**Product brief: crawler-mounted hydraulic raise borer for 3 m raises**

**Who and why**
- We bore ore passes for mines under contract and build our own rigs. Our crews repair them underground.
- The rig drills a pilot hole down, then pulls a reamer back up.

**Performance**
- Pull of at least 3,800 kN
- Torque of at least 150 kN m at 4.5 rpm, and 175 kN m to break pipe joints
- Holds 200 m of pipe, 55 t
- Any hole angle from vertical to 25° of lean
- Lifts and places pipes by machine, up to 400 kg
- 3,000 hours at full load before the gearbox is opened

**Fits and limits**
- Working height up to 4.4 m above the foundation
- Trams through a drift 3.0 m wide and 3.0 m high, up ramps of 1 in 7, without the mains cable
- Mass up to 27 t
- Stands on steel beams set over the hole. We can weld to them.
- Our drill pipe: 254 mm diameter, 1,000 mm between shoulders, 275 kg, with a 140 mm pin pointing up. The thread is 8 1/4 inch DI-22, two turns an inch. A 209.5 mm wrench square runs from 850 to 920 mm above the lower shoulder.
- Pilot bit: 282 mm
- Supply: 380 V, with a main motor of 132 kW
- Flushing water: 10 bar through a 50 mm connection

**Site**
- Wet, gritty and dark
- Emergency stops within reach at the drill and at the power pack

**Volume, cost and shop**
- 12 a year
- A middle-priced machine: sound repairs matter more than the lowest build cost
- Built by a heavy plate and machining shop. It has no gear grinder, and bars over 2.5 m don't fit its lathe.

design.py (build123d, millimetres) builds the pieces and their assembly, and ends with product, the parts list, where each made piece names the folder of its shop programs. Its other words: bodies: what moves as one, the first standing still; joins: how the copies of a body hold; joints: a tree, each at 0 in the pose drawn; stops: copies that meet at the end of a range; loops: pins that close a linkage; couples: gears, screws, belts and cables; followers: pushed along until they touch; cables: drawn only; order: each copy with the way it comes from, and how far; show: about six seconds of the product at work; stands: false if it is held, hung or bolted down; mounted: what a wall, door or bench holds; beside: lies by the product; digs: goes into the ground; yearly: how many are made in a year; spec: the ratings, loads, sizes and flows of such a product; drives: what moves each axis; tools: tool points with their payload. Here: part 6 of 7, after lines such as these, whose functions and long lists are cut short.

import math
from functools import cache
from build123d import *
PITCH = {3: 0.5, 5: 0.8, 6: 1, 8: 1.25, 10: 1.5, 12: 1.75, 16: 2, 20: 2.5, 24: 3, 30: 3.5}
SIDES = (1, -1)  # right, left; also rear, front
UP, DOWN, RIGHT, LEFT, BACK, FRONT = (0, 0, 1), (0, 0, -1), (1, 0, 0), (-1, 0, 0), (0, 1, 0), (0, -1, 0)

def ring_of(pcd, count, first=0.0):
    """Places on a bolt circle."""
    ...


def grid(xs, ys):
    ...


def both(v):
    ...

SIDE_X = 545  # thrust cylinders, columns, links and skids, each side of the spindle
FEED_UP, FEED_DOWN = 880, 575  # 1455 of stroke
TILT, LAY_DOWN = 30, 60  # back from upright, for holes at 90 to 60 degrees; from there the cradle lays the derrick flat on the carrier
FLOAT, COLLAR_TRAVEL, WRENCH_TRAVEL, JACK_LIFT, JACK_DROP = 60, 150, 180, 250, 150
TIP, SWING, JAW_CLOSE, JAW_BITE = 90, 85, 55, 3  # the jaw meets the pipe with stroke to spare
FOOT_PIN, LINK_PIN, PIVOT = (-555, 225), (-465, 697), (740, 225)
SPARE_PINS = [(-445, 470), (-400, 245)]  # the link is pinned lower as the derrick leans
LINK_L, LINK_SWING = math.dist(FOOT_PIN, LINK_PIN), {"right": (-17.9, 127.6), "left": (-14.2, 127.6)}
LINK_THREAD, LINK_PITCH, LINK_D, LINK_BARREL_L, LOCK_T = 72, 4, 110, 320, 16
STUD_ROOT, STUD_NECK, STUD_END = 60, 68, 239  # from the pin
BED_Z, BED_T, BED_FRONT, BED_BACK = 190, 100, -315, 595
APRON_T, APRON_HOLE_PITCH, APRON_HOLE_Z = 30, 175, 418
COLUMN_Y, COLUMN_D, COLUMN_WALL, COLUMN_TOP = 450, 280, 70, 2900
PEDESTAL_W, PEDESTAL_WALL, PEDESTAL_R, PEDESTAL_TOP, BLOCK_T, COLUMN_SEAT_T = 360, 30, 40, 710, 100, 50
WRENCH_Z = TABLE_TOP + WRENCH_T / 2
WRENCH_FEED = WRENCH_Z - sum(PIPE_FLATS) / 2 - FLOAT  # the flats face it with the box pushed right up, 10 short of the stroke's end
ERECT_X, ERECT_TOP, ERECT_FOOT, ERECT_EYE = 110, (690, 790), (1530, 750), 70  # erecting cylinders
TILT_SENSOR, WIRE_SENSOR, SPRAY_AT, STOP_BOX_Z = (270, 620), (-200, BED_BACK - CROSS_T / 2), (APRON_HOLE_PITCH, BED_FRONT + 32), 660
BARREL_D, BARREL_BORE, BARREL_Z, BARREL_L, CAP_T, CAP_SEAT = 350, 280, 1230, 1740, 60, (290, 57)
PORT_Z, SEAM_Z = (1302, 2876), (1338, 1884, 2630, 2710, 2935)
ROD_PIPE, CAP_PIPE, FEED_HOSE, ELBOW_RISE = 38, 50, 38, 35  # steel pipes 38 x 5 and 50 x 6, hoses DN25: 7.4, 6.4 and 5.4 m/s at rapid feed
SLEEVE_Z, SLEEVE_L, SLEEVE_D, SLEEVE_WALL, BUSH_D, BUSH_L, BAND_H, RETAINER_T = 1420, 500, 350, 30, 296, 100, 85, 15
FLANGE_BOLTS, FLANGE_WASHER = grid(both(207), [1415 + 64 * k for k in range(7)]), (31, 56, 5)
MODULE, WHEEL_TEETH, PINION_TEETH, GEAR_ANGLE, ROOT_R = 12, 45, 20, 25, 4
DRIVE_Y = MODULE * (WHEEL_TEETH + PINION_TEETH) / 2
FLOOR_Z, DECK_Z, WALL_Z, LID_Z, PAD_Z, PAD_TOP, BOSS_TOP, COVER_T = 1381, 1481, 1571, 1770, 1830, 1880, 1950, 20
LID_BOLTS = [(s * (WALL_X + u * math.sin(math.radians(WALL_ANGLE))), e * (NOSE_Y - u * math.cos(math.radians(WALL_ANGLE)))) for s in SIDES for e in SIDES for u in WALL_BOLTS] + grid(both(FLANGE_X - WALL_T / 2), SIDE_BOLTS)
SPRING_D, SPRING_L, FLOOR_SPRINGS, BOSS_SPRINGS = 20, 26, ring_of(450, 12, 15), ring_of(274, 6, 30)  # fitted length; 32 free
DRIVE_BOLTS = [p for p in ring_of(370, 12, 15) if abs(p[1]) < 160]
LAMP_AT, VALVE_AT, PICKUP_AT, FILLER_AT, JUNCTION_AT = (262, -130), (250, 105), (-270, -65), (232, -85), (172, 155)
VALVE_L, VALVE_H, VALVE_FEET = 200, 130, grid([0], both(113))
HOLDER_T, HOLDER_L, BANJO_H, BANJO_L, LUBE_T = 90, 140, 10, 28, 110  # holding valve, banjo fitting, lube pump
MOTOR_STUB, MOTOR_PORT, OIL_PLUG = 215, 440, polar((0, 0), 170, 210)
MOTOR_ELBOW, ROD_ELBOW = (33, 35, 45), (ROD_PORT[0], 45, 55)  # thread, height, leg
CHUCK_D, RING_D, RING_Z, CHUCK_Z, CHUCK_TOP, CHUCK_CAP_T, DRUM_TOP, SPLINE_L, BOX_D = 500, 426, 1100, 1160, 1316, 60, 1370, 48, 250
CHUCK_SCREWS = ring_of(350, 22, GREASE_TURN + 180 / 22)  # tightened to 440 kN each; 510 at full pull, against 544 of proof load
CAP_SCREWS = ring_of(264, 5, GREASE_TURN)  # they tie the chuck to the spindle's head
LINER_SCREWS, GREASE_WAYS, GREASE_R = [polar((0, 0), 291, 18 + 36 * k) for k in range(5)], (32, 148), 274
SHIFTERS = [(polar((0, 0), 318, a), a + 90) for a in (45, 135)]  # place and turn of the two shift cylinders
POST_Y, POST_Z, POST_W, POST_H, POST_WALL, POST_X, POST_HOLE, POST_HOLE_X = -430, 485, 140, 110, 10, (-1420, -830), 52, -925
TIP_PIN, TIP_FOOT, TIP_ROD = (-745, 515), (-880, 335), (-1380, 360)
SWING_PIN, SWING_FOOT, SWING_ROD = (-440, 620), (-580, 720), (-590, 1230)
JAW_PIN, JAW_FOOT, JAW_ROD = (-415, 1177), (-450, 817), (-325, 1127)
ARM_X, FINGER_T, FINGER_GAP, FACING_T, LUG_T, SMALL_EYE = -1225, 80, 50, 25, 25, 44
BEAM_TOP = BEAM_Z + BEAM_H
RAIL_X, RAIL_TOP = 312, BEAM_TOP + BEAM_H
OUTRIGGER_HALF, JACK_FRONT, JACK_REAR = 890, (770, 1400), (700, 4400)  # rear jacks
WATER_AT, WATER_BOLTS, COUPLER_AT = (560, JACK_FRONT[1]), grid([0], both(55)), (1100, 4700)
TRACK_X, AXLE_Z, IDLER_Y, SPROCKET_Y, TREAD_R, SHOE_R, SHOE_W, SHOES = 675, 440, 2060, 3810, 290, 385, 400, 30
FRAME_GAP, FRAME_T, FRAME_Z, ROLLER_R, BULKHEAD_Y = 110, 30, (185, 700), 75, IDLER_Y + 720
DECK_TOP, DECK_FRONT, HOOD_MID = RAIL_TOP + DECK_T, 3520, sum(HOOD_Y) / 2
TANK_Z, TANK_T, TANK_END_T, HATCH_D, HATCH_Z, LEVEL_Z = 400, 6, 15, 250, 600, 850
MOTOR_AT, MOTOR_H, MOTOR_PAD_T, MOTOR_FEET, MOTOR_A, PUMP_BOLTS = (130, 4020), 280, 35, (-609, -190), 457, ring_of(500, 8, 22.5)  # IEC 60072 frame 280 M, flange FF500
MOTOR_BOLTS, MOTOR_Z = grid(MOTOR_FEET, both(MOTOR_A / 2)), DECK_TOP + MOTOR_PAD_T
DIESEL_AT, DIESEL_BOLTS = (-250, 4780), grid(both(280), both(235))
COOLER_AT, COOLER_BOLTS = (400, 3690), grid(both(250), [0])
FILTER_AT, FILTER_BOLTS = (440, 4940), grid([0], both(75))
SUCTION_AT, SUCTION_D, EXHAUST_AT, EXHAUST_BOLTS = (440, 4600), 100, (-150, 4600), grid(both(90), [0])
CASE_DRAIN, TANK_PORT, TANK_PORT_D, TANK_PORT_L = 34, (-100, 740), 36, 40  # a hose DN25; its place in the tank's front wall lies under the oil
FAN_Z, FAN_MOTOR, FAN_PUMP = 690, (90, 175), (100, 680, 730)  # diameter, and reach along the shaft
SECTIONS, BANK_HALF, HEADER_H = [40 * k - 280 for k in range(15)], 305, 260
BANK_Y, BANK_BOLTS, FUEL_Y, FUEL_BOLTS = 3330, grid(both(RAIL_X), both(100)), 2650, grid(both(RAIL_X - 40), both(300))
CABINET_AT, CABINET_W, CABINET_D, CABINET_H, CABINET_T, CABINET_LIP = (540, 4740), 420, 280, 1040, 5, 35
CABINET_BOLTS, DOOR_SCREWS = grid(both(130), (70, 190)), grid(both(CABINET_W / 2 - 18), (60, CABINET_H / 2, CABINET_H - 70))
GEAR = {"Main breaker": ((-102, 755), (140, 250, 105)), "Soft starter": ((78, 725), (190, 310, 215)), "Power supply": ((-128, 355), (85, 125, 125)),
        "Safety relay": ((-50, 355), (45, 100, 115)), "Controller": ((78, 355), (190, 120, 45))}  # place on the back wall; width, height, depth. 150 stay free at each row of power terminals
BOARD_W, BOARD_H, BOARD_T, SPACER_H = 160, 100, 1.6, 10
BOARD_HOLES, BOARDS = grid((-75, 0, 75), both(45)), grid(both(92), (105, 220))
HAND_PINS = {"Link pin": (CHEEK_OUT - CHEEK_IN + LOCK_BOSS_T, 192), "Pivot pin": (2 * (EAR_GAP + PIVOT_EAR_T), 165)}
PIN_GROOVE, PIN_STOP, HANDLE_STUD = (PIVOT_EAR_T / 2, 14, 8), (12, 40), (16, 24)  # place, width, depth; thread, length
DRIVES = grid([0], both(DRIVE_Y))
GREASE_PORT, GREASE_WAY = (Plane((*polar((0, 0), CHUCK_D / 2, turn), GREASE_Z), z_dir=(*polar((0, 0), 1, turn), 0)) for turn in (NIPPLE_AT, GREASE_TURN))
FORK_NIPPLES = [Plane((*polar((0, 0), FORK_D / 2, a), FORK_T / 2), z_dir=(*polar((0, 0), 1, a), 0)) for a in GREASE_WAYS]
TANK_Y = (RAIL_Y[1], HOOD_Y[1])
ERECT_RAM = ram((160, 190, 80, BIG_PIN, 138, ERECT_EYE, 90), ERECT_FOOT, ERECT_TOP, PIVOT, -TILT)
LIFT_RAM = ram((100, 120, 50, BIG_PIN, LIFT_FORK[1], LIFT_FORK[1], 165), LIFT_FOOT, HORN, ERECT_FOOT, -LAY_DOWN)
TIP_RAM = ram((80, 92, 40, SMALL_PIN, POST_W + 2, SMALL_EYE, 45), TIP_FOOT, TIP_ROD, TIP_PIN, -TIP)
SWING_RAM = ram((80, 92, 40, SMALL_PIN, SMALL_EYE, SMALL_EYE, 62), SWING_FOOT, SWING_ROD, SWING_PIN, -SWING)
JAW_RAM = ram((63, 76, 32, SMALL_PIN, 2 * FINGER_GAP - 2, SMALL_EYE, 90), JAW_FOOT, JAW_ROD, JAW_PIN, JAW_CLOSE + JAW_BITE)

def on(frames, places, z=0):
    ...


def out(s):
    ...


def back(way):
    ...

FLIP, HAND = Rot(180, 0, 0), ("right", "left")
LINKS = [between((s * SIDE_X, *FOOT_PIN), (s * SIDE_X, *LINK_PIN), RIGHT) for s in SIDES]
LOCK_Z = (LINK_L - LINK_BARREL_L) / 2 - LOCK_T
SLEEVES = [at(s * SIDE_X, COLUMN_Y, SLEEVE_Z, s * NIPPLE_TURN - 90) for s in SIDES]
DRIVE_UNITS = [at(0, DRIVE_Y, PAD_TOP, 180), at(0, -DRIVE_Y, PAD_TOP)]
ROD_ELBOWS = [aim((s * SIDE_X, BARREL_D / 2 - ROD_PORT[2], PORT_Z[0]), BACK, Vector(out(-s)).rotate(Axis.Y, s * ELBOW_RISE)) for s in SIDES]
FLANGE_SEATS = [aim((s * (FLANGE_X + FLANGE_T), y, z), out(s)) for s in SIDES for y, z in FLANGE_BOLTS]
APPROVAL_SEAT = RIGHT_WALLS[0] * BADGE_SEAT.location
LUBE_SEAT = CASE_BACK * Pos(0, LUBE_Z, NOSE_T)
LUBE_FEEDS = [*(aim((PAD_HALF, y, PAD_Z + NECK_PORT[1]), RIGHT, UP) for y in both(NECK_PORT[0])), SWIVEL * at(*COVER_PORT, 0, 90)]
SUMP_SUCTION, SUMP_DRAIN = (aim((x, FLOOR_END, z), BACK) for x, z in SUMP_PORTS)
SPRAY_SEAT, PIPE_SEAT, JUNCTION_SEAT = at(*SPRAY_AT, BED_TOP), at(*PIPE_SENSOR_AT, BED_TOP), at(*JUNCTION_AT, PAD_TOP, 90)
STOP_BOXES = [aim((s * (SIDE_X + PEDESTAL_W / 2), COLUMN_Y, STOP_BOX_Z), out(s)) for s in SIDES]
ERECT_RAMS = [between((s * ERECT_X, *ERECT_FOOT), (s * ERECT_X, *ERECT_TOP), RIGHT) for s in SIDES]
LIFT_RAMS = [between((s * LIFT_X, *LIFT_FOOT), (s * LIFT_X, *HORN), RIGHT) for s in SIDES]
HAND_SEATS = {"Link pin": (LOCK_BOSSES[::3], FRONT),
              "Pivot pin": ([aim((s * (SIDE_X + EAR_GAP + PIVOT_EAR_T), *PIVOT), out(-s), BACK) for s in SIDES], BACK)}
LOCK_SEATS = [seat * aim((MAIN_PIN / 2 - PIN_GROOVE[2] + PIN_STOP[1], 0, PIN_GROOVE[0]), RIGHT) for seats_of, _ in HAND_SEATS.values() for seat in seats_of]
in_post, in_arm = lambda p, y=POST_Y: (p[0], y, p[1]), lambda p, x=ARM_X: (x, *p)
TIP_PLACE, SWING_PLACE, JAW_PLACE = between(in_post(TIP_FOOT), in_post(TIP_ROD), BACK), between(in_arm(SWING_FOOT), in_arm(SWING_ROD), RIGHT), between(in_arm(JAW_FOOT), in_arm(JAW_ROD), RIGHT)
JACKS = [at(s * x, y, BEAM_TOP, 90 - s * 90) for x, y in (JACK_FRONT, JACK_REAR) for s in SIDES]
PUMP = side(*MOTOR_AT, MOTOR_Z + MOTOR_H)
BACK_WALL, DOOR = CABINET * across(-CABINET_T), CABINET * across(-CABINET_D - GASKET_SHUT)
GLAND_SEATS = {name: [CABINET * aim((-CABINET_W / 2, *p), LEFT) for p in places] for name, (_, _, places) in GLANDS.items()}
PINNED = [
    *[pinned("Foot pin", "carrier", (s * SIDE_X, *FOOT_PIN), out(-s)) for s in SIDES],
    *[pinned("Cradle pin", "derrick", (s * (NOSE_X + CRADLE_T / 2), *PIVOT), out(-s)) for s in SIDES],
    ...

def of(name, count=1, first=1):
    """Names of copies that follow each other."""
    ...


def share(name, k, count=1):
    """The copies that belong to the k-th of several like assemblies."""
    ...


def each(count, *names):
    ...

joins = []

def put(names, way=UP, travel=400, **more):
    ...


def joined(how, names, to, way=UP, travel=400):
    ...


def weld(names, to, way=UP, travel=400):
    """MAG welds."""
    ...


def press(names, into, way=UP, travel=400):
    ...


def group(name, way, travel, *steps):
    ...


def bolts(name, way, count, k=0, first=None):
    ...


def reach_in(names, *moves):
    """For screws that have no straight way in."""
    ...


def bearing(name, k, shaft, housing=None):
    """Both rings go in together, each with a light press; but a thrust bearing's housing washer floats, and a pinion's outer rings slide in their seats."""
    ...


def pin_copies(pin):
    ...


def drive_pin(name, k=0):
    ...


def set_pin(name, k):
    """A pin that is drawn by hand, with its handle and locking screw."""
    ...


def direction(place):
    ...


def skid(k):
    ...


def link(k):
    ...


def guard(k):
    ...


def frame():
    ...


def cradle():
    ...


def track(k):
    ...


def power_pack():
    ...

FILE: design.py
def base():
    steps = [put("Bed"), weld("Table plate", "Bed"), weld(of("Wrench guide", 2), "Table plate")]
    for k, s in enumerate(SIDES):
        cheeks, post = share("Inner cheek", k) + share("Outer cheek", k), share("Pedestal", k)
        (foot, diaphragm), block = share("Column seat", k, 2), share("Pedestal block", k)
        steps += [weld(foot, "Bed"), weld(post, "Bed"), weld(diaphragm, post)]
        for cheek_copy, j in zip(cheeks, (1, 0)[::s]):
            joins.extend([cheek_copy, other, "weld"] for other in ("Bed-1", *post))
            steps += group(cheek_copy.lower().replace("-", " "), FRONT, 700, put(cheek_copy), weld(share("Cheek boss", 2 * k + j, 3), cheek_copy, out(-SIDES[j]), 40))
        steps += [weld(share("Rod deck", k), cheeks + post), weld(share("Deck rib", k, 2), share("Rod deck", k) + post),
                  weld(share("Bracket cap", k), cheeks), weld(block, post), weld(share("Pivot lug", k), post + block + ["Bed"], BACK)]
    return steps + [weld("Stop post", ["Inner cheek-2", "Rod deck-2"]), weld("Apron", ["Bed", *of("Inner cheek", 2)], FRONT),
                    *[weld(share("Lock boss", k, 3), share("Inner cheek", k), FRONT, 250) for k in (0, 1)], weld("Cross plate", ["Bed", *of("Pedestal", 2)], BACK), weld(of("Erect lug", 4), "Cross plate", BACK),
                    weld(of("Cradle lug", 4), ["Bed", "Cross plate"], BACK),
                    *[press(share("Eye bush", k), share("Pivot lug", k), out(SIDES[k]), 130) for k in (0, 1)],
                    press("Table bush", "Bed"), *group("wrench and coupler", UP, 400, put("Table wrench"), put("Rod coupler", BACK, 40)),
                    *[reach_in(share("Guide strap", k), (0, 0, 30), out(-s * 150), (0, 0, 400)) for k, s in enumerate(SIDES)], bolts("Guide bolt", UP, 8), put(["Wrench cylinder", "Wrench rod"], BACK), bolts("Ram bolt", BACK, 2),
                    put("Inclinometer", BACK), bolts("Sensor screw", BACK, 2), put(["Draw wire sensor", "Spray head", "Pipe sensor"]), bolts("Sensor screw", UP, 4, first=3), bolts("Sensor screw", UP, 2, first=13),
                    *[step for k, s in enumerate(SIDES) for step in (put(share("Stop box", k), out(s), 20), bolts("Sensor screw", out(s), 2, 4 + k))], put(of("Column", 2), UP, 600), bolts("Base screw", DOWN, 16)]


def thrust_cylinder(k):
    s, one = SIDES[k], lambda name: share(name, k)
    barrel, sleeve, flange = one("Barrel"), one("Sleeve"), one("Barrel flange")
    ends = list(zip((2 * k + 1, 2 * k + 2), (UP, DOWN)))
    joins.append([sleeve[0], one("Saddle")[0], "weld"])
    return [*group(f"{HAND[k]} cylinder", out(s), 300, put(barrel), weld(one("Barrel cap"), barrel), weld(flange, barrel, out(-s)),
                   *[weld(web, barrel + flange, (0, e, 0), 150) for web, e in zip(share("Barrel web", k, 2), SIDES)], weld(one("Saddle"), barrel, BACK),
                   group(f"{HAND[k]} sleeve", BACK, 200, put(sleeve), *[weld(f"Sleeve band-{n}", sleeve, way, 100) for n, way in ends]),
                   *[[press(f"Guide bush-{n}", sleeve, way, 120), put(f"Column wiper-{n}", way, 30), put(f"Bush retainer-{n}", way, 30), bolts("Retainer bolt", way, 6, n - 1)] for n, way in ends],
                   put(share("Grease nipple", k, 2), tuple(Plane(SLEEVES[k]).x_dir), 20), put(share("Port plug", k, 2), FRONT, 20), put(one("Holding valve"), BACK, 20),
                   group(f"{HAND[k]} rod", DOWN, 1200, put(one("Thrust rod")), group(f"{HAND[k]} piston", UP, 100, put(one("Piston")), put(one("Piston ring"), DOWN, 40)), bolts("Piston screw", UP, 10, k), put(one("Piston seal"), UP, 150),
                         group(f"{HAND[k]} gland", DOWN, 1100, put(one("Gland")), put(one("Rod seal"), UP, 60), put(one("Rod wiper"), DOWN, 30), press(one("Back-up ring"), one("Gland"), UP, 60), press(one("Gland ring"), one("Gland"), UP, 60))),
                   put(one("Gland flange"), DOWN, 1000), bolts("Gland screw", DOWN, 24, k)), put(share("Flange washer", k, len(FLANGE_BOLTS)), out(s), 20), bolts("Flange bolt", out(s), len(FLANGE_BOLTS), k),
            put(one("Barrel elbow"), BACK, 600)]


def gearbox():
    walls = each(2, "Right wall", "Left wall")
    joins.extend([[wall, end, "weld"] for wall, end in zip(walls, ("Case side-1", "Case side-2", "Case side-2", "Case side-1"))] + [["Lower seal-1", "Case floor-1", "press"], ["Upper seal-1", "Top cover-1", "press"]])
    steps = [put("Case floor"), weld("Case deck", "Case floor"), *[weld(share("Case side", k), ["Case floor", "Case deck"], out(SIDES[k])) for k in (0, 1)], weld(walls, "Case deck"),
             weld("Case front", ["Case deck", *walls[::2]], FRONT), weld("Case back", ["Case deck", *walls[1::2]], BACK),
             *[weld(share("Case gusset", k, 2), ["Case floor", "Case deck"], DOWN, 110) for k in (0, 1)], weld("Lid ledge-1", ["Case front", *walls[::2]]), weld("Lid ledge-2", ["Case back", *walls[1::2]]),
             put("Lower seal", UP, 500), put(["Sump fitting", "Drain plug-5", "Level glass"], BACK, 20),
             *[press(share("Lid dowel", k, 2), share("Case side", k), UP, 40) for k in (0, 1)],
             *[step for k in (0, 1) for step in group(f"cover {k + 1}", DOWN, 50, put(share("Pinion cover", k)), put(share("Cover ring", k), UP, 20), put(f"Drain plug-{k + 3}", DOWN, 20))],
             bolts("Pinion cover bolt", DOWN, 12),
             *group("spindle and cap", DOWN, 700, put("Spindle"), put("Chuck cap", UP, 700), bolts("Cap screw", DOWN, len(CAP_SCREWS)), press("Wash tube", "Spindle", DOWN)),
             put(bearing("Lower radial", 0, "Spindle-1", "Case floor-1"), UP, 600), put(of("Ring keeper", 4)), bolts("Ring keeper screw", UP, 4), put(of("Bearing spring", len(FLOOR_SPRINGS))),
             put(bearing("Main thrust", 0, "Thrust sleeve-1"), UP, 600), put("Thrust sleeve", UP, 600), put("Bull wheel"), put("Spindle nut"), put("Nut screw", RIGHT, 46), put(bearing("Pilot thrust", 0, "Spindle-1"))]
    for k in (0, 1):
        shaft = f"Pinion-{k + 1}"
        steps += group(f"pinion {k + 1}", UP, 400, put(shaft), put(bearing("Pinion foot", k, shaft), DOWN), put(bearing("Pinion neck", k, shaft)))
    return steps + [*group("lid", UP, 300, put("Case lid"), weld(of("Lid lip", 2), "Case lid"), weld("Drive pad", "Case lid"), weld("Bearing boss", "Drive pad"), press(of("Drive dowel", 4), "Drive pad", UP, 80), put(of("Lube fitting", 2), RIGHT, 15),
                           put(of("Bearing spring", len(BOSS_SPRINGS), len(FLOOR_SPRINGS) + 1), DOWN, 150)),  # stuck in with grease
                    bolts("Lid bolt", UP, len(LID_BOLTS)), *[reach_in(share("Lip bolt", k, 2), (0, 0, 30), (0, -s * 100, 0)) for k, s in enumerate(SIDES)],
                    put(bearing("Upper radial", 0, "Spindle-1", "Bearing boss-1")), *group("top cover", UP, 100, put("Top cover"), put("Upper seal", DOWN, 60)), bolts("Top cover screw", UP, 6),
                    put("Lube fitting-3", UP, 15), put("Lube pump", BACK, 20), bolts("Lube screw", BACK, 4),
                    *group("swivel", UP, 100, put(["Flushing swivel", "Swivel stem"]), put("Wash ring", DOWN, 30)), bolts("Swivel screw", UP, 4), *[put(share("Drive case", k) + share("Drive output", k), UP, 300) for k in (0, 1)],
                    *[reach_in([f"Drive bolt-{n}" for n, p in enumerate(on(DRIVE_UNITS, DRIVE_BOLTS), 1) if p.position.X * s > 0], (0, 0, 56), out(s * 300)) for s in SIDES],
                    put([*each(2, "Work lamp", "Feed manifold"), "Speed pickup", "Breather", "Filler", "Junction box"], UP, 100), bolts("Lamp screw", UP, 2), bolts("Sensor screw", UP, 2, 3),
                    put(of("Stud elbow", 2), FRONT, 20), put(of("Stud elbow", 2, 3), BACK, 20), bolts("Valve screw", UP, 4), put("Data plate", FRONT), bolts("Plate screw", FRONT, 6),
                    put("Approval plate", direction(APPROVAL_SEAT), 20), bolts("Plate screw", direction(APPROVAL_SEAT), 4, first=7)]


def chuck():
    return [*[put(share("Shift cylinder", k) + share("Shift rod", k), DOWN) for k in (0, 1)], bolts("Shifter screw", DOWN, 4), put("Chuck body", DOWN), press(of("Chuck dowel", 2), "Chuck body", DOWN, 30),
            *group("floating box", DOWN, 400, put("Floating box"), press("Box ring", "Floating box", UP, 40)), *group("box seat", DOWN, 400, put("Chuck ring"), put("Ball ring")), bolts("Chuck screw", DOWN, len(CHUCK_SCREWS)),
            *group("head wrench", DOWN, 400, put("Shift disc"), weld("Wrench sleeve", "Shift disc"), weld("Shift band", "Shift disc"), weld("Shift rim", "Shift band"), put("Socket"),
                   joined("clamp", "Clamp half-1", "Socket", RIGHT), joined("clamp", "Clamp half-2", "Socket", LEFT),
                   bolts("Socket bolt", RIGHT, 1), bolts("Socket bolt", LEFT, 1, 1), put("Grease nipple-5", direction(GREASE_PORT.location), 20),
                   group("fork", BACK, 400, put("Shift fork"), *[[put(share("Fork liner", k), way, 20), bolts("Liner screw", way, len(LINER_SCREWS), k), put(f"Grease nipple-{k + 6}", tuple(FORK_NIPPLES[k].z_dir), 20)]
                                                                 for k, way in enumerate((UP, DOWN))])), bolts("Fork bolt", DOWN, 2)]


def derrick():
    return group("derrick", UP, 900, base(), group("head", UP, 2700, gearbox(), chuck(), thrust_cylinder(0), thrust_cylinder(1)), bolts("Base screw", DOWN, 20, first=17),
                 group("yoke", UP, 200, put("Yoke"), weld(of("Yoke collar", 2), "Yoke", DOWN)), bolts("Yoke screw", UP, 16), put("Drill pipe", DOWN, 1200))


def loader():
    fingers = of("Arm finger", 2)
    layers = [weld(share(name, k), share(under_it, k), out(SIDES[k]), 50) for name, under_it in (("Finger facing", "Arm finger"), ("Jaw rim", "Finger facing")) for k in (0, 1)]
    return [*group("loader mount", LEFT, 200, put("Mount plate"), weld(of("Mount ear", 2), "Mount plate", LEFT)), bolts("Mount bolt", LEFT, 4),
            *group("post", LEFT, 300, put("Post"), weld("Post root", "Post", RIGHT), weld("Post cap", "Post", LEFT), weld(of("Swing ear", 2), "Post"), weld(of("Tip lug", 2), "Post", DOWN),
                   weld(of("Swing lug", 2), "Post", FRONT), press("Post bush", "Post root", FRONT, 150)), *drive_pin("Tip pin"),
            put(["Tip cylinder", "Tip rod"], DOWN, 150), *drive_pin("Tip foot pin"), *drive_pin("Cylinder pin", 0),
            *group("arm", UP, 300, put("Arm bridge"), weld(of("Arm lug", 2), "Arm bridge", FRONT), weld(fingers[0], "Arm bridge", RIGHT), weld("Arm hub", fingers[0], LEFT),
                   weld(fingers[1], ["Arm bridge", "Arm hub"], LEFT), layers, weld("Arm stop", fingers[0], RIGHT), *[press(share("Finger bush", k), fingers[k], out(SIDES[k]), 100) for k in (0, 1)]), *drive_pin("Swing pin"),
            put(["Swing cylinder", "Swing rod"], FRONT, 200), *drive_pin("Cylinder pin", 1), *drive_pin("Cylinder pin", 2),
            *group("jaw", BACK, 300, put("Jaw pad"),
                   *[[weld(share("Jaw plate", k), "Jaw pad", out(SIDES[k])), weld(share("Jaw shoe", k), share("Jaw plate", k), out(SIDES[k]))] for k in (0, 1)]), *drive_pin("Arm pin"),
            put(["Jaw cylinder", "Jaw rod"], (0, 1, -1), 200), *drive_pin("Jaw foot pin"), *drive_pin("Cylinder pin", 3)]


order = [put(of("Sole plate", 4)), *skid(0), *skid(1), *link(0), *link(1), *frame(), put("Water manifold"), bolts("Deck bolt", UP, 2, first=17),
         *cradle(), *guard(0), *guard(1), bolts("Guard bolt", BACK, 4), put("Extinguisher", LEFT, 100), bolts("Bottle screw", LEFT, 2),
         *[put(share("Jack barrel", k) + share("Jack rod", k), UP, 1800) for k in range(4)], bolts("Jack screw", UP, 16),
         *track(0), *track(1), *power_pack(), *derrick(), *drive_pin("Cradle pin", 0), *drive_pin("Cradle pin", 1), *drive_pin("Erect top pin"),
         *[step for name in HAND_PINS for k in (0, 1) for step in set_pin(name, k)], *loader(), put(of("Wrench half", 2), UP, 100)]

# ---- Bodies and joints
UNLOCK = {"Link pin": 3 * 360, "Pivot pin": 5 * 360}  # backs a locking screw out of its pin's groove
UNLOCKED = {name: {f"{hand} {name.lower()} lock": UNLOCK[name] for hand in HAND} for name in HAND_PINS}
PULLED = {name: {f"{hand} {name.lower()}": pull for hand in HAND} for name, (_, pull) in HAND_PINS.items()}
LINKS_FREE, PIVOTS_FREE = ({**UNLOCKED[name], **PULLED[name]} for name in HAND_PINS)
STANDING = dict.fromkeys(("lay down", "tilt", "loader tip", "loader swing", "loader jaw"), 0)  # on their lock valves

JACK_NAMES = [f"{end} {hand} jack" for end in ("front", "rear") for hand in HAND]
bodies = {
    "carrier": ["Front outrigger-1"],
    "cradle": ["Cradle beam-1", *each(2, "Cradle arm", "Cradle bush", "Nose plate", "Nose bush")],
    "derrick": [*each(1, "Bed", "Table bush", "Table plate", "Stop post", "Apron", "Cross plate", "Yoke", "Wrench cylinder", "Inclinometer", "Draw wire sensor", "Spray head", "Pipe sensor", "Mount plate"),
                *of("Sensor screw", 6), *of("Sensor screw", 6, 9), *of("Cheek boss", 12), *of("Lock boss", 6), *of("Base screw", 36),
                *each(2, "Inner cheek", "Outer cheek", "Eye bush", "Stop box", "Bracket cap", "Rod deck", "Pedestal", "Pedestal block", "Pivot lug", "Column", "Yoke collar", "Wrench guide", "Guide strap", "Ram bolt", "Thrust rod", "Piston",
                      "Piston seal", "Piston ring", "Mount ear"), *each(4, "Erect lug", "Cradle lug", "Column seat", "Deck rib", "Mount bolt"), *of("Guide bolt", 8), *of("Yoke screw", 16), *of("Piston screw", 20)],
    "head": [*each(1, "Case floor", "Case deck", "Case front", "Case back", "Data plate", "Approval plate", "Case lid", "Drive pad", "Bearing boss", "Top cover", "Upper seal", "Lower seal", "Flushing swivel", "Main thrust outer",
                   "Pilot thrust outer", "Lower radial outer", "Upper radial outer", "Speed pickup", "Breather", "Filler", "Junction box", "Lube pump", "Sump fitting", "Level glass"), *of("Sensor screw", 2, 7), *of("Lube fitting", 3),
             *each(2, "Barrel", "Barrel cap", "Gland", "Rod seal", "Rod wiper", "Gland ring", "Back-up ring", "Gland flange", "Barrel flange", "Saddle", "Sleeve", "Case side", "Right wall", "Left wall",
                   "Lid ledge", "Lid lip", "Cover ring", "Pinion cover", "Pinion foot outer", "Pinion neck outer", "Drive case", "Work lamp", "Lamp screw", "Barrel elbow", "Holding valve", "Feed manifold", "Shift cylinder"),
             *of("Drain plug", 3, 3), *of("Bearing spring", len(FLOOR_SPRINGS + BOSS_SPRINGS)), *each(4, "Stud elbow", "Ring keeper", "Ring keeper screw", "Grease nipple", "Case gusset", "Lid dowel", "Lube screw"),
             *each(4, "Port plug", "Drive dowel", "Barrel web", "Sleeve band", "Guide bush", "Column wiper", "Bush retainer", "Swivel screw", "Valve screw", "Shifter screw"),
             *of("Plate screw", 10), *of("Top cover screw", 6), *of("Lip bolt", 4), *of("Pinion cover bolt", 12), *of("Drive bolt", 16), *of("Retainer bolt", 24), *of("Gland screw", 48),
             *each(len(FLANGE_SEATS), "Flange bolt", "Flange washer"), *of("Lid bolt", len(LID_BOLTS))],
    "spindle": [*each(1, "Spindle", "Thrust sleeve", "Bull wheel", "Spindle nut", "Nut screw", "Main thrust inner", "Pilot thrust inner", "Lower radial inner", "Upper radial inner", "Chuck cap", "Chuck body", "Chuck ring"),
                *each(1, "Ball ring", "Wash tube", "Swivel stem", "Wash ring"), *of("Chuck screw", len(CHUCK_SCREWS)), *of("Cap screw", len(CAP_SCREWS)), *of("Chuck dowel", 2)],
    "floating box": each(1, "Floating box", "Box ring", "Drill pipe"),
    "wrench collar": [*each(1, "Wrench sleeve", "Shift disc", "Shift band", "Shift rim", "Socket"), *each(2, "Clamp half", "Socket bolt"), "Grease nipple-5"],
    "fork": ["Shift fork-1", *each(2, "Shift rod", "Fork bolt", "Fork liner"), *of("Liner screw", 2 * len(LINER_SCREWS)), *of("Grease nipple", 2, 6)],
    "table wrench": each(1, "Table wrench", "Rod coupler", "Wrench rod"),
    "post": [*each(1, "Post root", "Post bush", "Post", "Post cap"), *each(2, "Swing ear", "Tip lug", "Swing lug")],
    "arm": [*each(1, "Arm hub", "Arm bridge", "Arm stop"), *each(2, "Arm finger", "Finger bush", "Finger facing", "Jaw rim", "Arm lug")],
    "jaw": ["Jaw pad-1", *each(2, "Jaw plate", "Jaw shoe")],
    **{name: share("Jack rod", k) for k, name in enumerate(JACK_NAMES)}}


def joint(name, kind, parent, body, point, axis, span=None, **more):
    return {"name": name, "type": kind, "on": parent, "moves": body, "at": tuple(point), "axis": tuple(axis), **({"range": span} if span else {}), **more}


def alone(name, first=()):
    """The other cylinders stand while this joint runs, after those that must move first."""
    return {**{other: value for other, value in STANDING.items() if other != name}, **dict(first)}


joints = [
    # For tramming the drawn pipe is taken off, and the derrick leans fully with its head no higher than drawn; then the cradle lifts it off the skids, which stay behind, and lays it on its rests
    joint("lay down", "hinge", "carrier", "cradle", (0, *ERECT_FOOT), LEFT, (0, LAY_DOWN), after=alone("lay down", {**LINKS_FREE, **PIVOTS_FREE, "tilt": TILT})),
    joint("tilt", "hinge", "cradle", "derrick", (0, *PIVOT), LEFT, (0, TILT), after=alone("tilt", LINKS_FREE)),
    joint("feed", "slide", "derrick", "head", (SIDE_X, COLUMN_Y, SLEEVE_Z), UP, (-FEED_DOWN, FEED_UP)),
    joint("spindle", "hinge", "head", "spindle", (0, 0, DECK_Z), DOWN),
    joint("chuck float", "slide", "spindle", "floating box", (0, 0, CHUCK_Z), UP, (0, FLOAT), holds_by="load"),
    joint("head wrench", "slide", "head", "fork", (*SHIFTERS[0][0], FLOOR_Z - 120), DOWN, (0, COLLAR_TRAVEL)),
    joint("wrench collar", "slide", "spindle", "wrench collar", (0, 0, CHUCK_Z), DOWN, (0, COLLAR_TRAVEL)),
    joint("table wrench", "slide", "derrick", "table wrench", (0, BED_BACK, WRENCH_Z), FRONT, (0, WRENCH_TRAVEL), after={"feed": WRENCH_FEED, "chuck float": FLOAT}),
    joint("loader tip", "hinge", "derrick", "post", in_post(TIP_PIN), BACK, (0, TIP), after=alone("loader tip", {"feed": FEED_UP})),
    joint("loader swing", "hinge", "post", "arm", in_arm(SWING_PIN), LEFT, (0, SWING), after=alone("loader swing")),
    joint("loader jaw", "hinge", "arm", "jaw", in_arm(JAW_PIN), RIGHT, (0, JAW_CLOSE + JAW_BITE), after=alone("loader jaw")),
    *[joint(name, "slide", "carrier", name, place.position, UP, (-JACK_DROP, JACK_LIFT)) for name, place in zip(JACK_NAMES, JACKS)]]
loops, couples = [], []


def cylinder(name, k, piece, parent, child, place, spec):
    """A cylinder that swings on its foot pin, and whose rod's eye closes the loop."""
    frame_of = Plane(place)
    bodies[f"{name} barrel"], bodies[f"{name} rod"] = share(f"{piece} cylinder", k), share(f"{piece} rod", k)
    joints.extend([joint(f"{name} foot", "hinge", parent, f"{name} barrel", frame_of.origin, frame_of.x_dir), joint(f"{name} stroke", "slide", f"{name} barrel", f"{name} rod", frame_of.origin, frame_of.z_dir, (-spec[8], spec[9]))])
    loops.append({"between": [f"{name} rod", child], "at": tuple(frame_of.origin + frame_of.z_dir * spec[7]), "axis": tuple(frame_of.x_dir)})


cylinder("tip cylinder", 0, "Tip", "derrick", "post", TIP_PLACE, TIP_RAM)
cylinder("swing cylinder", 0, "Swing", "post", "arm", SWING_PLACE, SWING_RAM)
cylinder("jaw cylinder", 0, "Jaw", "arm", "jaw", JAW_PLACE, JAW_RAM)
for k, (s, hand, end) in enumerate(zip(SIDES, HAND, ("rear", "front"))):
    cylinder(f"{hand} erecting cylinder", k, "Erect", "carrier", "derrick", ERECT_RAMS[k], ERECT_RAM)
    cylinder(f"{hand} lift cylinder", k, "Lift", "carrier", "cradle", LIFT_RAMS[k], LIFT_RAM)
    for n, (name, parent) in enumerate(zip(HAND_PINS, ("derrick", "carrier"))):
        body, seat, lock, (length, pull) = f"{hand} {name.lower()}", Plane(HAND_SEATS[name][0][k]), Plane(LOCK_SEATS[2 * n + k]), HAND_PINS[name]
        bodies[body], bodies[f"{body} lock"] = [*share(name, k), *share("Pin handle", 2 * n + k)], share("Stop screw", 2 * n + k)
        joints += [joint(f"{body} lock", "screw", parent, f"{body} lock", lock.origin, lock.z_dir, (0, UNLOCK[name]), pitch=PITCH[PIN_STOP[0]]),
                   joint(body, "slide", parent, body, seat.origin, -seat.z_dir, (0, length + 2 if n else pull), comes_out=bool(n), after={f"{body} lock": UNLOCK[name]})]
    own = lambda *names: [f"{name}-{k + 1}" for name in names]
    bodies[f"{end} pinion"] = own("Pinion", "Pinion foot inner", "Pinion neck inner", "Drive output")
    for body, word in ((f"{hand} link", "Lower"), (f"{hand} link head", "Upper")):
        bodies[body] = own(f"{word} stud", f"{word} lock ring")
    bodies[f"{hand} turnbuckle"] = own("Link barrel")
    foot, along, turns = Plane(LINKS[k]).origin, direction(LINKS[k]), 360 * (math.ceil((STUD_END - LOCK_Z - LOCK_T) / LINK_PITCH) + 1)
    swung_out = {**LINKS_FREE, f"{hand} link": 60}
    bodies[f"{hand} idler"] = own("Idler wheel")
    bodies[f"{hand} sprocket"] = own("Travel hub", "Sprocket") + share("Sprocket bolt", k, 12)
    joints += [joint(f"{end} pinion", "hinge", "head", f"{end} pinion", (*DRIVES[k], PAD_Z), DOWN),
               joint(f"{hand} link", "hinge", "carrier", f"{hand} link", (s * SIDE_X, *FOOT_PIN), RIGHT, LINK_SWING[hand], holds_by="hand", after=LINKS_FREE),
               # Both threads run out together as the barrel is turned, and the lock rings are run back against it; listed one by one
               joint(f"{hand} turnbuckle", "screw", f"{hand} link", f"{hand} turnbuckle", foot, back(along), (0, turns), pitch=-LINK_PITCH, comes_out=True, after=swung_out),
               joint(f"{hand} link head", "screw", f"{hand} turnbuckle", f"{hand} link head", foot, along, (0, turns), pitch=LINK_PITCH, comes_out=True, after=swung_out),
               joint(f"{hand} track", "hinge", "carrier", f"{hand} sprocket", (s * TRACK_X, SPROCKET_Y, AXLE_Z), RIGHT),
               joint(f"{hand} idler", "hinge", "carrier", f"{hand} idler", (s * TRACK_X, IDLER_Y, AXLE_Z), RIGHT)]
    couples += [{"follows": f"{end} pinion", "drive": "spindle", "ratio": -WHEEL_TEETH / PINION_TEETH, "between": [*own("Pinion"), "Bull wheel-1"]},
                {"follows": f"{hand} idler", "drive": f"{hand} track", "between": own("Idler wheel", "Sprocket"), "belt": own("Track chain")[0]}]
for pin_set in PINNED:
    bodies[pin_set["body"]] += pin_copies(pin_set)


def drive(name, by, rated, peak, speed, k=0, brake=True):
    return {"joint": name, "by": [f"{part}-{k + 1}" for part in by], "rated": rated, "peak": peak, "speed": speed, "brake": brake}


# Spindle: 2 x 250 cm3 at 35 MPa through 31.5 x 45/20. The pump's limiter holds the motor to 132 kW: 172 kN m up to 5.5 rpm, 95 kN m at 10 rpm, and 24 rpm with the motors swung back to 110 cm3.
# Feed: 2 x 280 bore at 35 MPa pull 4310 kN, and push 2720 kN past the 170 rods; 320 l/min with regeneration lift the head at 7 m/min.
# Jaw: 100 kN in the cylinder press 34 kN on the pipe, three times what 400 kg need at a friction of 0.2.
# Tilt: the rod side has the full pressure; the relief on the piston side spares the base when the cylinders push against the pinned links.
# Lay down: 2 x 206 kN of pull on an arm of 350; the leaning derrick asks 105 kN m. It never lifts a string: in drilling the pivot pins bear the derrick.
# Spindle, feed, tilt, lay down and head wrench have two like units each; one is named, with the rating of both
drives = [
    drive("spindle", ("Drive case", "Drive output"), 172000, 197000, 144, 1), drive("feed", ("Thrust rod", "Barrel"), 4300000, 4900000, 117),
    drive("tilt", ("Erect cylinder", "Erect rod"), 565000, 645000, 2), drive("lay down", ("Lift cylinder", "Lift rod"), 144000, 165000, 2),
    drive("head wrench", ("Shift cylinder", "Shift rod"), 11000, 14000, 50, brake=False),
    drive("table wrench", ("Wrench cylinder", "Wrench rod"), 23000, 28000, 100, brake=False), drive("loader tip", ("Tip cylinder", "Tip rod"), 8500, 10000, 15),
    drive("loader swing", ("Swing cylinder", "Swing rod"), 8500, 10000, 15), drive("loader jaw", ("Jaw cylinder", "Jaw rod"), 7400, 8100, 45),
    *[drive(name, ("Jack barrel", "Jack rod"), 150000, 190000, 30, k) for k, name in enumerate(JACK_NAMES)],
    *[drive(f"{hand} track", ("Travel motor", "Travel hub"), 25000, 30000, 100, k) for k, hand in enumerate(HAND)]]


# ---- Hoses and cables
# Supply: 380 V 250 A by the trailing cable to the main breaker, whose handle is outside the hood; from there by 120 mm2 wires, rated 90 C, to the soft starter (132 kW motor), and to the power supply (24 V 40 A). The cable's earth core goes to the deck and the cabinet's door.
# 24 V: controller 1 A; four valve boards, 8 x 1 A each behind a 10 A fuse, on the CAN bus; lube pump 5 A; lamps 1.5 A; sensors 0.5 A. The diesel's battery feeds it through the battery switch while tramming.
# Four stop buttons, two at the derrick and two on the hood, reach the safety relay. It drops the starter's line contactor, the diesel's run solenoid, the bank's dump valve and the 24 V of the valve boards; the breaker stays in.
# Then the hand levers have no oil, the lock valves shut and the spring brakes of all four hydraulic motors hold.
# The boards drive the 30 coils of the valve bank by two harnesses; the fourth also drives the rotation pump's two stroke coils. The controller starts the diesel and the lube pump.
# Controller inputs: speed pickup, lube flow and head wrench switches by the head cable; draw wire, inclinometer, pipe sensor and table wrench switches by the base cable; the three loader cylinders' positions by the loader cable; pressures by the valve harnesses.
# It lets the spindle turn only while lube oil flows, and the head come down only while the loader is clear.
# By the valve harnesses it opens the feed valves of the tilt and lay-down sections, only while the pipe sensor sees more than 0.3 m across the table. Shut, they leave the hand levers of both sections without oil, and the lock valves hold.
# Oil: the rotation pump feeds both slew drives in closed circuit at 35 MPa, 40 at breakout; the feed pump, or the diesel's pump, feeds the valve bank. Each unit draws from the tank by its own pipe.
# The charge pump flushes 77 l/min out of the loop, through the pumps' case, the cooler and the filter: the 33 kW that reaming loses warm them by 16 K. A gear pump on each unit drives the fan.
# The slew drives' cases drain straight to the tank, 11 l/min at 0.1 bar. Hoses for 35 MPa bend no tighter than 8 diameters; a tighter bend at a line's end is its steel tail.
# Sections: 0, 7, 10 and 11 jacks; 1 to 3 loader; 4 table wrench; 5 and 8 tracks; 6 tilt; 9 the drives' brakes and displacement; 12 lay down; 13 head wrench; 14 feed.
# A small cylinder's two hoses end at one place, and the leads of its end switches are left out
def hose(d, *route, finish="black rubber", aside=None, radius=None, hangs=False):
    """A line from its first point to its last that rounds each corner between. A body's name holds for the points after it."""
    owners, points, body = [], [], "carrier"
    for item in route:
        if isinstance(item, str):
            body = item
        else:
            owners.append(body)
            points.append(Vector(item))
    if aside:  # keeps its distance from the route all the way
        ways, shift = [(b - a).normalized() for a, b in zip(points, points[1:])], Vector(aside)
        for k, (a, b) in enumerate(zip([ways[0], *ways], [*ways, ways[-1]])):
            mitre = shift - a * (shift.dot(a + b) / a.dot(a + b))
            points[k], shift = points[k] + mitre, mitre - b * mitre.dot(b)
    legs = [b - a for a, b in zip(points, points[1:])]
    reach = [0, *(math.tan(math.radians(a.get_angle(b)) / 2) + 0.02 for a, b in zip(legs, legs[1:])), 0]
    fits = [leg.length / (a + b + 1e-6) for leg, a, b in zip(legs, reach, reach[1:])]
    radius = radius or (LOOM_R if "head" in route and "carrier" in owners else max(12 * d, 200))
    trims = [0, *(r * min(a, b, radius) for r, a, b in zip(reach[1:], fits, fits[1:])), 0]
    through = []
    for k, leg in enumerate(legs):
        way = leg.normalized()
        start, end = points[k] + way * trims[k], points[k + 1] - way * trims[k + 1]
        spots = [(owners[k], start), (owners[k + 1], end)] if (end - start).length > 2 else [(owners[k + (k > 0)], end if k else start)]
        through += [[owner, [round(v, 1) for v in spot], [round(v, 3) for v in way]] for owner, spot in spots]
    if hangs:  # the last bend before the head finds its own place
        k = [owner for owner, *_ in through].index("head")
        del through[k - 2:k]
    return {"d": d, "finish": finish, "through": through}


def pipe(d, *route):
    """Steel, bent to three diameters."""
    return hose(d, "head", *route, finish="blackened steel", radius=3 * d)


def twin(d, gap, *route, **more):
    """The two lines of a cylinder or motor, side by side."""
    return [hose(d, *route, aside=tuple(s * v for v in gap), **more) for s in SIDES]


def loomed(d, lane, start, end):
    """A line that runs to the head in the sleeve, at a place (across, up) in the bundle."""
    inside = hose(d, *LOOM, aside=Vector(UP).cross(Vector(LOOM[1]) - Vector(LOOM[0])).normalized() * lane[0] + Vector(UP) * lane[1])
    return {**inside, "through": hose(d, *start)["through"] + inside["through"] + hose(d, "head", *end)["through"]}


def moved(route, by):
    return [item if isinstance(item, str) else tuple(Vector(item) + Vector(by)) for item in route]


def port(section, rear=False):
    """Out of a section of the valve bank."""
    x, way = SECTIONS[section], 1 if rear else -1
    return [(x, BANK_Y + way * 60, PORTS_Z), (x, BANK_Y + way * 155, PORTS_Z)]


def along_rail(section, x, end):
    return [*port(section), (x, 2950, PORTS_Z), (x, 2500, RAIL_LINE_Z), (x, end, RAIL_LINE_Z)]


def from_gland(k, end):
    """From a device in the cabinet, through a gland and under the pump, to the front of the hood."""
    (x, y, z), lane = SIGNAL_GLANDS[k], 225 + 13 * k
    return [end, (x, *end[1:]), (x, y + 56, z), (x, y + 16, z), (x, y - 30, z), (x, y - 130, z), (lane + 330, 4260, 1290), (lane + 200, 4200, 1050), (lane, 4000, DECK_TOP + 15), (lane, 3560, DECK_TOP + 15)]


def points_on(place, *points):
    return [tuple((place * Pos(p)).position) for p in points]


def on_wall(x, z, depth):
    return points_on(BACK_WALL, (x, z, depth))[0]


def device(name, x=0, z=0):
    (u, v), (_, _, depth) = GEAR[name]
    return on_wall(u + x, v + z, depth)


def terminal(name, pole, end):
    """A power terminal at a device's top or foot."""
    (u, v), (_, h, _) = GEAR[name]
    return on_wall(u + 45 * pole, v + end * h / 2, 65)


def board_plug(k, x=0, z=-30):
    return on_wall(BOARDS[k][0] + x, BOARDS[k][1] + z, SPACER_H + BOARD_T + 12)


PORTS_Z, RAIL_LINE_Z, STACKED, ABREAST, POLES = RAIL_TOP + 104, RAIL_TOP + 24, (0, 0, 10), (10, 0, 0), (-1, 0, 1)
SIGNAL_GLANDS, POWER_GLANDS = ([tuple(seat.position) for seat in GLAND_SEATS[name]] for name in ("Cable gland", "Power gland"))
EARTH, EARTH_BOLT = "#7fb539 plastic", (CABINET_AT[0] + CABINET_BOLTS[3][1], CABINET_AT[1] + CABINET_BOLTS[3][0], DECK_TOP + 14)
WRAP, LOOM_R = "#4b5058 plastic", 900  # spiral guard; bend radius of what hangs from the head
LOOM = [(660, 3460, 1072), (1090, 3200, 1058), (985, 2850, 240), (985, 2300, 52), (1005, 1150, 52), "head", (905, 100, 670), (765, -295, 1265), (390, -335, 1930), (175, -150, 2085)]
LANES, SMALL_LANES, PHASE_D, CORES = ring_of(43, 4, 45), ring_of(70, 4), 20, ring_of(24, 3, 90)
HOLDER_Y, MOTOR_PORT_Z, VALVE_TOP, FEED_PORTS = BARREL_D / 2 + HOLDER_T / 2, PAD_TOP + MOTOR_PORT - MOTOR_ELBOW[2], PAD_Z + VALVE_H, 55  # the last: under the top of manifold and header
FAN, FAN_R = (COOLER_AT[0], COOLER_AT[1] + FAN_MOTOR[1] - 35, DECK_TOP + FAN_Z), FAN_MOTOR[0] / 2
BASE_LOOP = ["cradle", (-340, 1180, 1020), (-340, 1000, 560), "derrick", (-380, 850, 520), (-600, 740, 640), (-780, 700, 500)]
RAIL_END = ERECT_FOOT[0] + 60  # here the lines to the base leave the rails
cables = [
    hose(84, *LOOM, finish="#2b2d33 rubber"),  # sleeve round the lines to the head
    *[loomed(30, LANES[lane], [(320 + 55 * k, 3880, 1170), (320 + 55 * k, 3810, 1170), (330 + 50 * k, 3640, 1040), (360 + 50 * k, 3580, 1045)], [*[(40, -35, 2150), (20, -5, 2155)] * (k == 2), (x, y, MOTOR_PORT_Z - 3), (x, y, MOTOR_PORT_Z)])
      for k, (lane, (x, y)) in enumerate(zip((1, 0, 2, 3), grid(both(55), both(DRIVE_Y - MOTOR_STUB - MOTOR_ELBOW[1]))))],
    # feed: four hoses in spiral guard cross ahead of the bank, lie on the rails and hang behind the head, with 250 to spare at the top of the stroke; pipes go on to the barrels
    *[line for s, elbow in zip(SIDES, ROD_ELBOWS) for x in [s * VALVE_AT[0]] for line in (
        *twin(FEED_HOSE, (0, 0, 25), *[(-x, y, RAIL_TOP + HEADER_H - FEED_PORTS) for y in (BANK_Y - 60, 2980)], (x, 2800, 1165 + 100 * s), *[(x, y, RAIL_TOP + 45) for y in (2150, 880)],
              "head", *[(x, y, VALVE_TOP - FEED_PORTS) for y in (940, VALVE_AT[1] + VALVE_L / 2)], finish=WRAP, radius=370, hangs=True),
        pipe(CAP_PIPE, (x, 160, VALVE_TOP), (x, 160, 2300), (s * SIDE_X, HOLDER_Y, 2560), (s * SIDE_X, HOLDER_Y, PORT_Z[1] - HOLDER_L)),
        pipe(ROD_PIPE, (x, 80, VALVE_TOP), (x, 80, 2120), (*points_on(elbow, (128, 0, ROD_ELBOW[1]))[0][:2], 2120), *points_on(elbow, (128, 0, ROD_ELBOW[1]), (ROD_ELBOW[2], 0, ROD_ELBOW[1]))))],
    *[loomed(10, SMALL_LANES[lane], [*moved(port(13, True), (6 * s, 0, 0)), (480, 3570 - 6 * s, 1060)],
             [*moved([(205, -10, 2110), (335, 50, 2050), (335, 300, 1960), (335, 300, 1300)], (6 * s, 0, 6 * s)), (SHIFTERS[0][0][0] + 24, SHIFTERS[0][0][1], 1300 + 6 * s)]) for s, lane in zip(SIDES, (1, 2))],
    *[line for s, lane in zip(SIDES, (0, 3)) for line in (  # pilot oil of the brakes and of the displacement
        loomed(10, SMALL_LANES[lane], [*moved(port(9, True), (6 * s, 0, 0)), (480, 3580 - 6 * s, 1075)], [(97 + 7 * s, -110, 2280), (97 + 7 * s, -110, 2370), (97 + 7 * s, 190 - DRIVE_Y, 2370)]),
        hose(10, "head", (8 * s, 190 - DRIVE_Y, 2370), (8 * s, DRIVE_Y - 190, 2370)))],
    # case drain: from the rear drive through the front one, down beside the feed hoses, in a loop of slack over the fuel tank and back between the rails
    hose(25, "head", (-85, 190 - DRIVE_Y, 2362), (-85, DRIVE_Y - 190, 2362)),
    hose(CASE_DRAIN, *[(TANK_PORT[0], TANK_Y[0] - reach, TANK_PORT[1]) for reach in (TANK_PORT_L, 250)], (0, 3700, BEAM_TOP + 18), *[(50, BANK_Y - 170, z) for z in (BEAM_TOP + 18, 1450)], (296, 2450, 1380), (296, 1950, 975), (294, 880, 975),
         "head", (301, 980, 1985), (214, 440, 1985), (200, 230, 2245), (172, -130, 2250), (130, 125 - DRIVE_Y, 2250), finish=WRAP, radius=300, hangs=True),
    *twin(10, STACKED, "head", *[p for s in SIDES for p in [(s * SHIFTERS[0][0][0], SHIFTERS[0][0][1] + 24, 1300), (s * SHIFTERS[0][0][0], 350, 1300)][::s]]),
    loomed(10, (0, 0), [*from_gland(0, device("Controller", -60, 35)), (330, 3500, 1010), (520, 3520, 1060)], [(150, -20, 2130), (*JUNCTION_AT, 2080), (*JUNCTION_AT, PAD_TOP + 50)]),
    *[hose(6, "head", (JUNCTION_AT[0] + 10 * k - 10, JUNCTION_AT[1] - 18, PAD_TOP + 50), (JUNCTION_AT[0] + 10 * k - 10, JUNCTION_AT[1] - 18, 2000), *route) for k, route in enumerate((
        [(-60, 165, 1995), (*PICKUP_AT, 1990), (*PICKUP_AT, PAD_Z + 20)],
        [(170, -140, 2000), (-170, -140, 2000), (-LAMP_AT[0], -105, PAD_Z + 75), (-LAMP_AT[0], LAMP_AT[1] - 20, PAD_Z + 75)],
        [(190, -20, 2000), (LAMP_AT[0], -50, PAD_Z + 75), (LAMP_AT[0], LAMP_AT[1] - 20, PAD_Z + 75)]))],
    # lube oil: from the sump through the pump to the pinions' necks and the spindle's upper bearings
    hose(14, "head", *points_on(SUMP_SUCTION, (BANJO_L, 0, BANJO_H), (75, 0, BANJO_H)), (195, 520, 1430), (195, 660, 1470), *points_on(LUBE_SEAT, (-190, 0, 70), (-70, 0, 70))),
    *[hose(8, "head", *points_on(LUBE_SEAT, (-70, 20, 20 + 12 * k), (-x, 20, 20 + 12 * k)), (x, 600, z), *route, *points_on(LUBE_FEEDS[k], (75, 0, BANJO_H), (BANJO_L, 0, BANJO_H)))
      for k, (x, z, route) in enumerate(((215, 1925, []), (315, 1865, [(315, -300, 1865)]), (300, 1975, [(300, 230, 1975), (100, 205, 1980)])))],
    hose(8, "head", (JUNCTION_AT[0], JUNCTION_AT[1] + 18, PAD_TOP + 50), (JUNCTION_AT[0], JUNCTION_AT[1] + 18, 1960), (205, 330, 1950), (195, 640, 1940), *points_on(LUBE_SEAT, (40, 200, 52), (40, 42, 52))),
    # water: flushing to the swivel, by a gooseneck that dips under the yoke at the top of the stroke; spray to the table
    hose(45, (WATER_AT[0] - 35, WATER_AT[1], BEAM_TOP + 110), (WATER_AT[0] - 35, WATER_AT[1], 790), (600, 1500, 1270), (250, 1560, 1270), (150, 2150, 1080), (-325, 2150, 1080), (-325, 1650, 1080), (-325, 900, 1120),
         "head", (-325, 880, 1965), (-325, 180, 1965), (-325, 0, 2070), (-120, 0, 2070), finish=WRAP, radius=160, hangs=True),
    hose(32, (WATER_AT[0] + 35, WATER_AT[1], BEAM_TOP + 110), (WATER_AT[0] + 35, WATER_AT[1], 1000), (800, 1000, 1000), "derrick", (800, 200, 880), (810, -100, 230), *[(x, SPARE_PINS[0][0] + 12, SPARE_PINS[0][1]) for x in (800, 360)], (SPRAY_AT[0], -470, APRON_HOLE_Z),
         (SPRAY_AT[0], SPRAY_AT[1] - 30, APRON_HOLE_Z), finish="#77746f rubber"),
    # loader and base
    *twin(16, STACKED, *along_rail(1, -370, RAIL_END), *moved(BASE_LOOP, (0, 0, 50)), (-790, 0, 250), (-900, -100, 150), "tip cylinder barrel", *points_on(TIP_PLACE, (140, 63, 155), (42, 63, 155)), finish=WRAP),

    *twin(16, STACKED, *along_rail(2, -350, RAIL_END), *BASE_LOOP, (-830, 150, POST_Z), "post", (POST_HOLE_X, -150, POST_Z), (POST_HOLE_X, -600, POST_Z), (-1000, -630, 240), (-1280, -650, 240), "swing cylinder barrel",
          *points_on(SWING_PLACE, (-20, -95, -100), (0, -75, 30), (0, -75, 92)), finish=WRAP),
    *twin(16, STACKED, *along_rail(3, -330, RAIL_END), *moved(BASE_LOOP, (0, 0, -50)), (-800, 100, 400), "post", (-1000, -230, 400), (ARM_X, -130, 600), "jaw cylinder barrel", *points_on(JAW_PLACE, (0, 150, 130), (0, 37, 130)), finish=WRAP),
    *twin(16, STACKED, *along_rail(4, -310, RAIL_END), "cradle", (-310, 1200, 980), (-200, 1020, 560), "derrick", (-160, 900, WRENCH_Z), (-160, 740, WRENCH_Z), (-30, 740, WRENCH_Z)),
    hose(10, *from_gland(1, device("Controller", -30, 35)), (310, 3480, 1090), (310, 3100, 1100), (310, 2700, RAIL_TOP + 8), (310, RAIL_END, RAIL_TOP + 8), "cradle", (310, 1200, 980), (330, 1000, 560), "derrick",
         (TILT_SENSOR[0], 760, TILT_SENSOR[1]), (TILT_SENSOR[0], BED_BACK + 35, TILT_SENSOR[1])),
    hose(8, *from_gland(8, device("Safety relay", 0, 25)), (329, 3480, 1090), (329, 3100, 1100), (329, 2700, RAIL_TOP + 8), (329, RAIL_END, RAIL_TOP + 8), "cradle", (345, 1200, 980), (360, 1000, 560), "derrick",
         (450, 780, 600), (755, 720, 590), *points_on(STOP_BOXES[0], (0, -110, 30), (0, -34, 30))),
    hose(8, "derrick", *points_on(STOP_BOXES[0], (15, -34, 30), (15, -120, 30)), (755, 690, 520), (300, 900, 560), (-300, 900, 560), (-755, 690, 520), *points_on(STOP_BOXES[1], (0, 120, 30), (0, 34, 30))),
    hose(8, *from_gland(9, device("Controller", 0, 35)), (342, 3490, 1100), (-330, 3490, 1100), (-330, 3100, 1100), (-385, 2700, RAIL_TOP + 8), (-385, RAIL_END, RAIL_TOP + 8), *moved(BASE_LOOP, (0, 0, 90)), (-840, 0, 280), (-900, -150, 190),
         "tip cylinder barrel", *points_on(TIP_PLACE, (140, 63, 110), (42, 63, 110))),
    hose(6, "tip cylinder barrel", *points_on(TIP_PLACE, (-42, 63, 110), (-160, 63, 110)), "post", (-1050, -650, 260), (-1260, -670, 260), "swing cylinder barrel", *points_on(SWING_PLACE, (25, -110, -100), (25, -75, 30), (25, -75, 92))),
    hose(6, "tip cylinder barrel", *points_on(TIP_PLACE, (42, 63, 200), (160, 63, 200)), "post", (-1120, -230, 400), (ARM_X, -150, 640), "jaw cylinder barrel", *points_on(JAW_PLACE, (0, 150, 170), (0, 37, 170))),
    hose(8, "derrick", (TILT_SENSOR[0], BED_BACK + 20, TILT_SENSOR[1] + 30), (TILT_SENSOR[0], BED_BACK + 20, 770), (130, WIRE_SENSOR[1], 770), (WIRE_SENSOR[0] + 30, WIRE_SENSOR[1], 770)),
    hose(6, "derrick", *points_on(PIPE_SEAT, (-30, 0, 50), (-200, 0, 50)), (-345, -255, 452), (-345, 460, 452), (WIRE_SENSOR[0], 460, 760), (WIRE_SENSOR[0], WIRE_SENSOR[1] - 35, 760), radius=60),
    hose(2, "derrick", (*WIRE_SENSOR, PEDESTAL_TOP + 115), "head", (*WIRE_SENSOR, DECK_Z), finish="stainless steel"),
    # carrier
    *[line for s, jack, track, rear in ((-1, 0, 5, 7), (1, 10, 8, 11)) for line in (
        *twin(16, STACKED, *along_rail(jack, s * 390, 2080), (s * JACK_FRONT[0], 1880, RAIL_LINE_Z), (s * JACK_FRONT[0], JACK_FRONT[1] + 85, RAIL_LINE_Z)),
        *twin(16, ABREAST, *port(6), (s * ERECT_X, 2700, 1015), (s * ERECT_X, 1900, 1015), (s * ERECT_X, 1750, ERECT_FOOT[1] + 125), (s * ERECT_X, ERECT_FOOT[0] - 120, ERECT_FOOT[1] + 125)),
        *twin(16, STACKED, *port(12), (s * 330, 2900, 1080), *points_on(LIFT_RAMS[s < 0], (-s * 130, 90, 275), (-s * 42, 90, 275))),
        *twin(18, ABREAST, *port(track, True), (s * 60, BANK_Y + 155, 720), (s * 120, SPROCKET_Y, AXLE_Z), (s * (TRACK_X - FRAME_GAP - 150), SPROCKET_Y, AXLE_Z)),
        hose(12, (s * (TRACK_X - FRAME_GAP - 150), SPROCKET_Y, AXLE_Z + 70), (s * 170, SPROCKET_Y, AXLE_Z + 70), (s * 170, BANK_Y + 190, 760), (s * 170, BANK_Y + 190, 960), (s * 170, BANK_Y + 60, 960)),
        *twin(16, STACKED, *port(rear, True), (s * 560, 3540, DECK_TOP + 28), (s * 560, 4000, DECK_TOP + 28), (s * JACK_REAR[0], 4150, DECK_TOP + 28), (s * JACK_REAR[0], JACK_REAR[1] - 85, DECK_TOP + 28)))],
    # power pack
    hose(SUCTION_D, (*SUCTION_AT, TANK_Z + 150), (*SUCTION_AT, DECK_TOP), (*SUCTION_AT, MOTOR_Z + MOTOR_H), (SUCTION_AT[0], MOTOR_AT[1] + 140, MOTOR_Z + MOTOR_H)),
    hose(38, (640, MOTOR_AT[1] - 135, 1230), (640, 3770, 1230), (520, 3720, 1060), (520, 3500, 1000), (480, BANK_Y + 40, 975), (BANK_HALF, BANK_Y + 40, 975)),
    hose(38, (-BANK_HALF, BANK_Y + 40, 1000), (-470, BANK_Y + 40, 1000), (-470, 3555, 1090), (200, 3545, 1040), (400, COOLER_AT[1], 1020), (400, COOLER_AT[1], DECK_TOP + 230)),
    hose(CASE_DRAIN, (305, MOTOR_AT[1] + 40, MOTOR_Z + MOTOR_H + 140), (305, MOTOR_AT[1] + 40, 1530), (270, 3846, 1530), (270, 3846, 1230), (270, COOLER_AT[1] + 50, 1230)),  # flushing oil
    hose(50, (COOLER_AT[0] - 180, COOLER_AT[1] + 50, 1825), (COOLER_AT[0] - 180, 4100, 1825), (*FILTER_AT, 1500), (*FILTER_AT, DECK_TOP + 130)),
    hose(16, *points_on(PUMP, *[(0, up, sum(FAN_PUMP[1:]) / 2) for up in (FAN_PUMP[0] / 2, 260)]), *moved([FAN], (260, 0, 0)), *moved([FAN], (FAN_R, 0, 0))),
    hose(16, (320, DIESEL_AT[1], DECK_TOP + 425), (320, DIESEL_AT[1], 1600), (140, 4400, 1690), (140, FAN[1], 1690), *moved([FAN], (-FAN_R - 15, 0, 0)), *moved([FAN], (-FAN_R, 0, 0))),
    hose(16, *moved([FAN], (0, 0, -FAN_R)), (*FAN[:2], 1230), (FAN[0], COOLER_AT[1] + 50, 1230)),
    hose(25, (280, DIESEL_AT[1] - 105, 1280), (280, 4480, 1280), (160, 4350, 990), (160, 3560, 990), (390, 3500, 1030), (390, BANK_Y, 1030), (BANK_HALF, BANK_Y, 1030)),
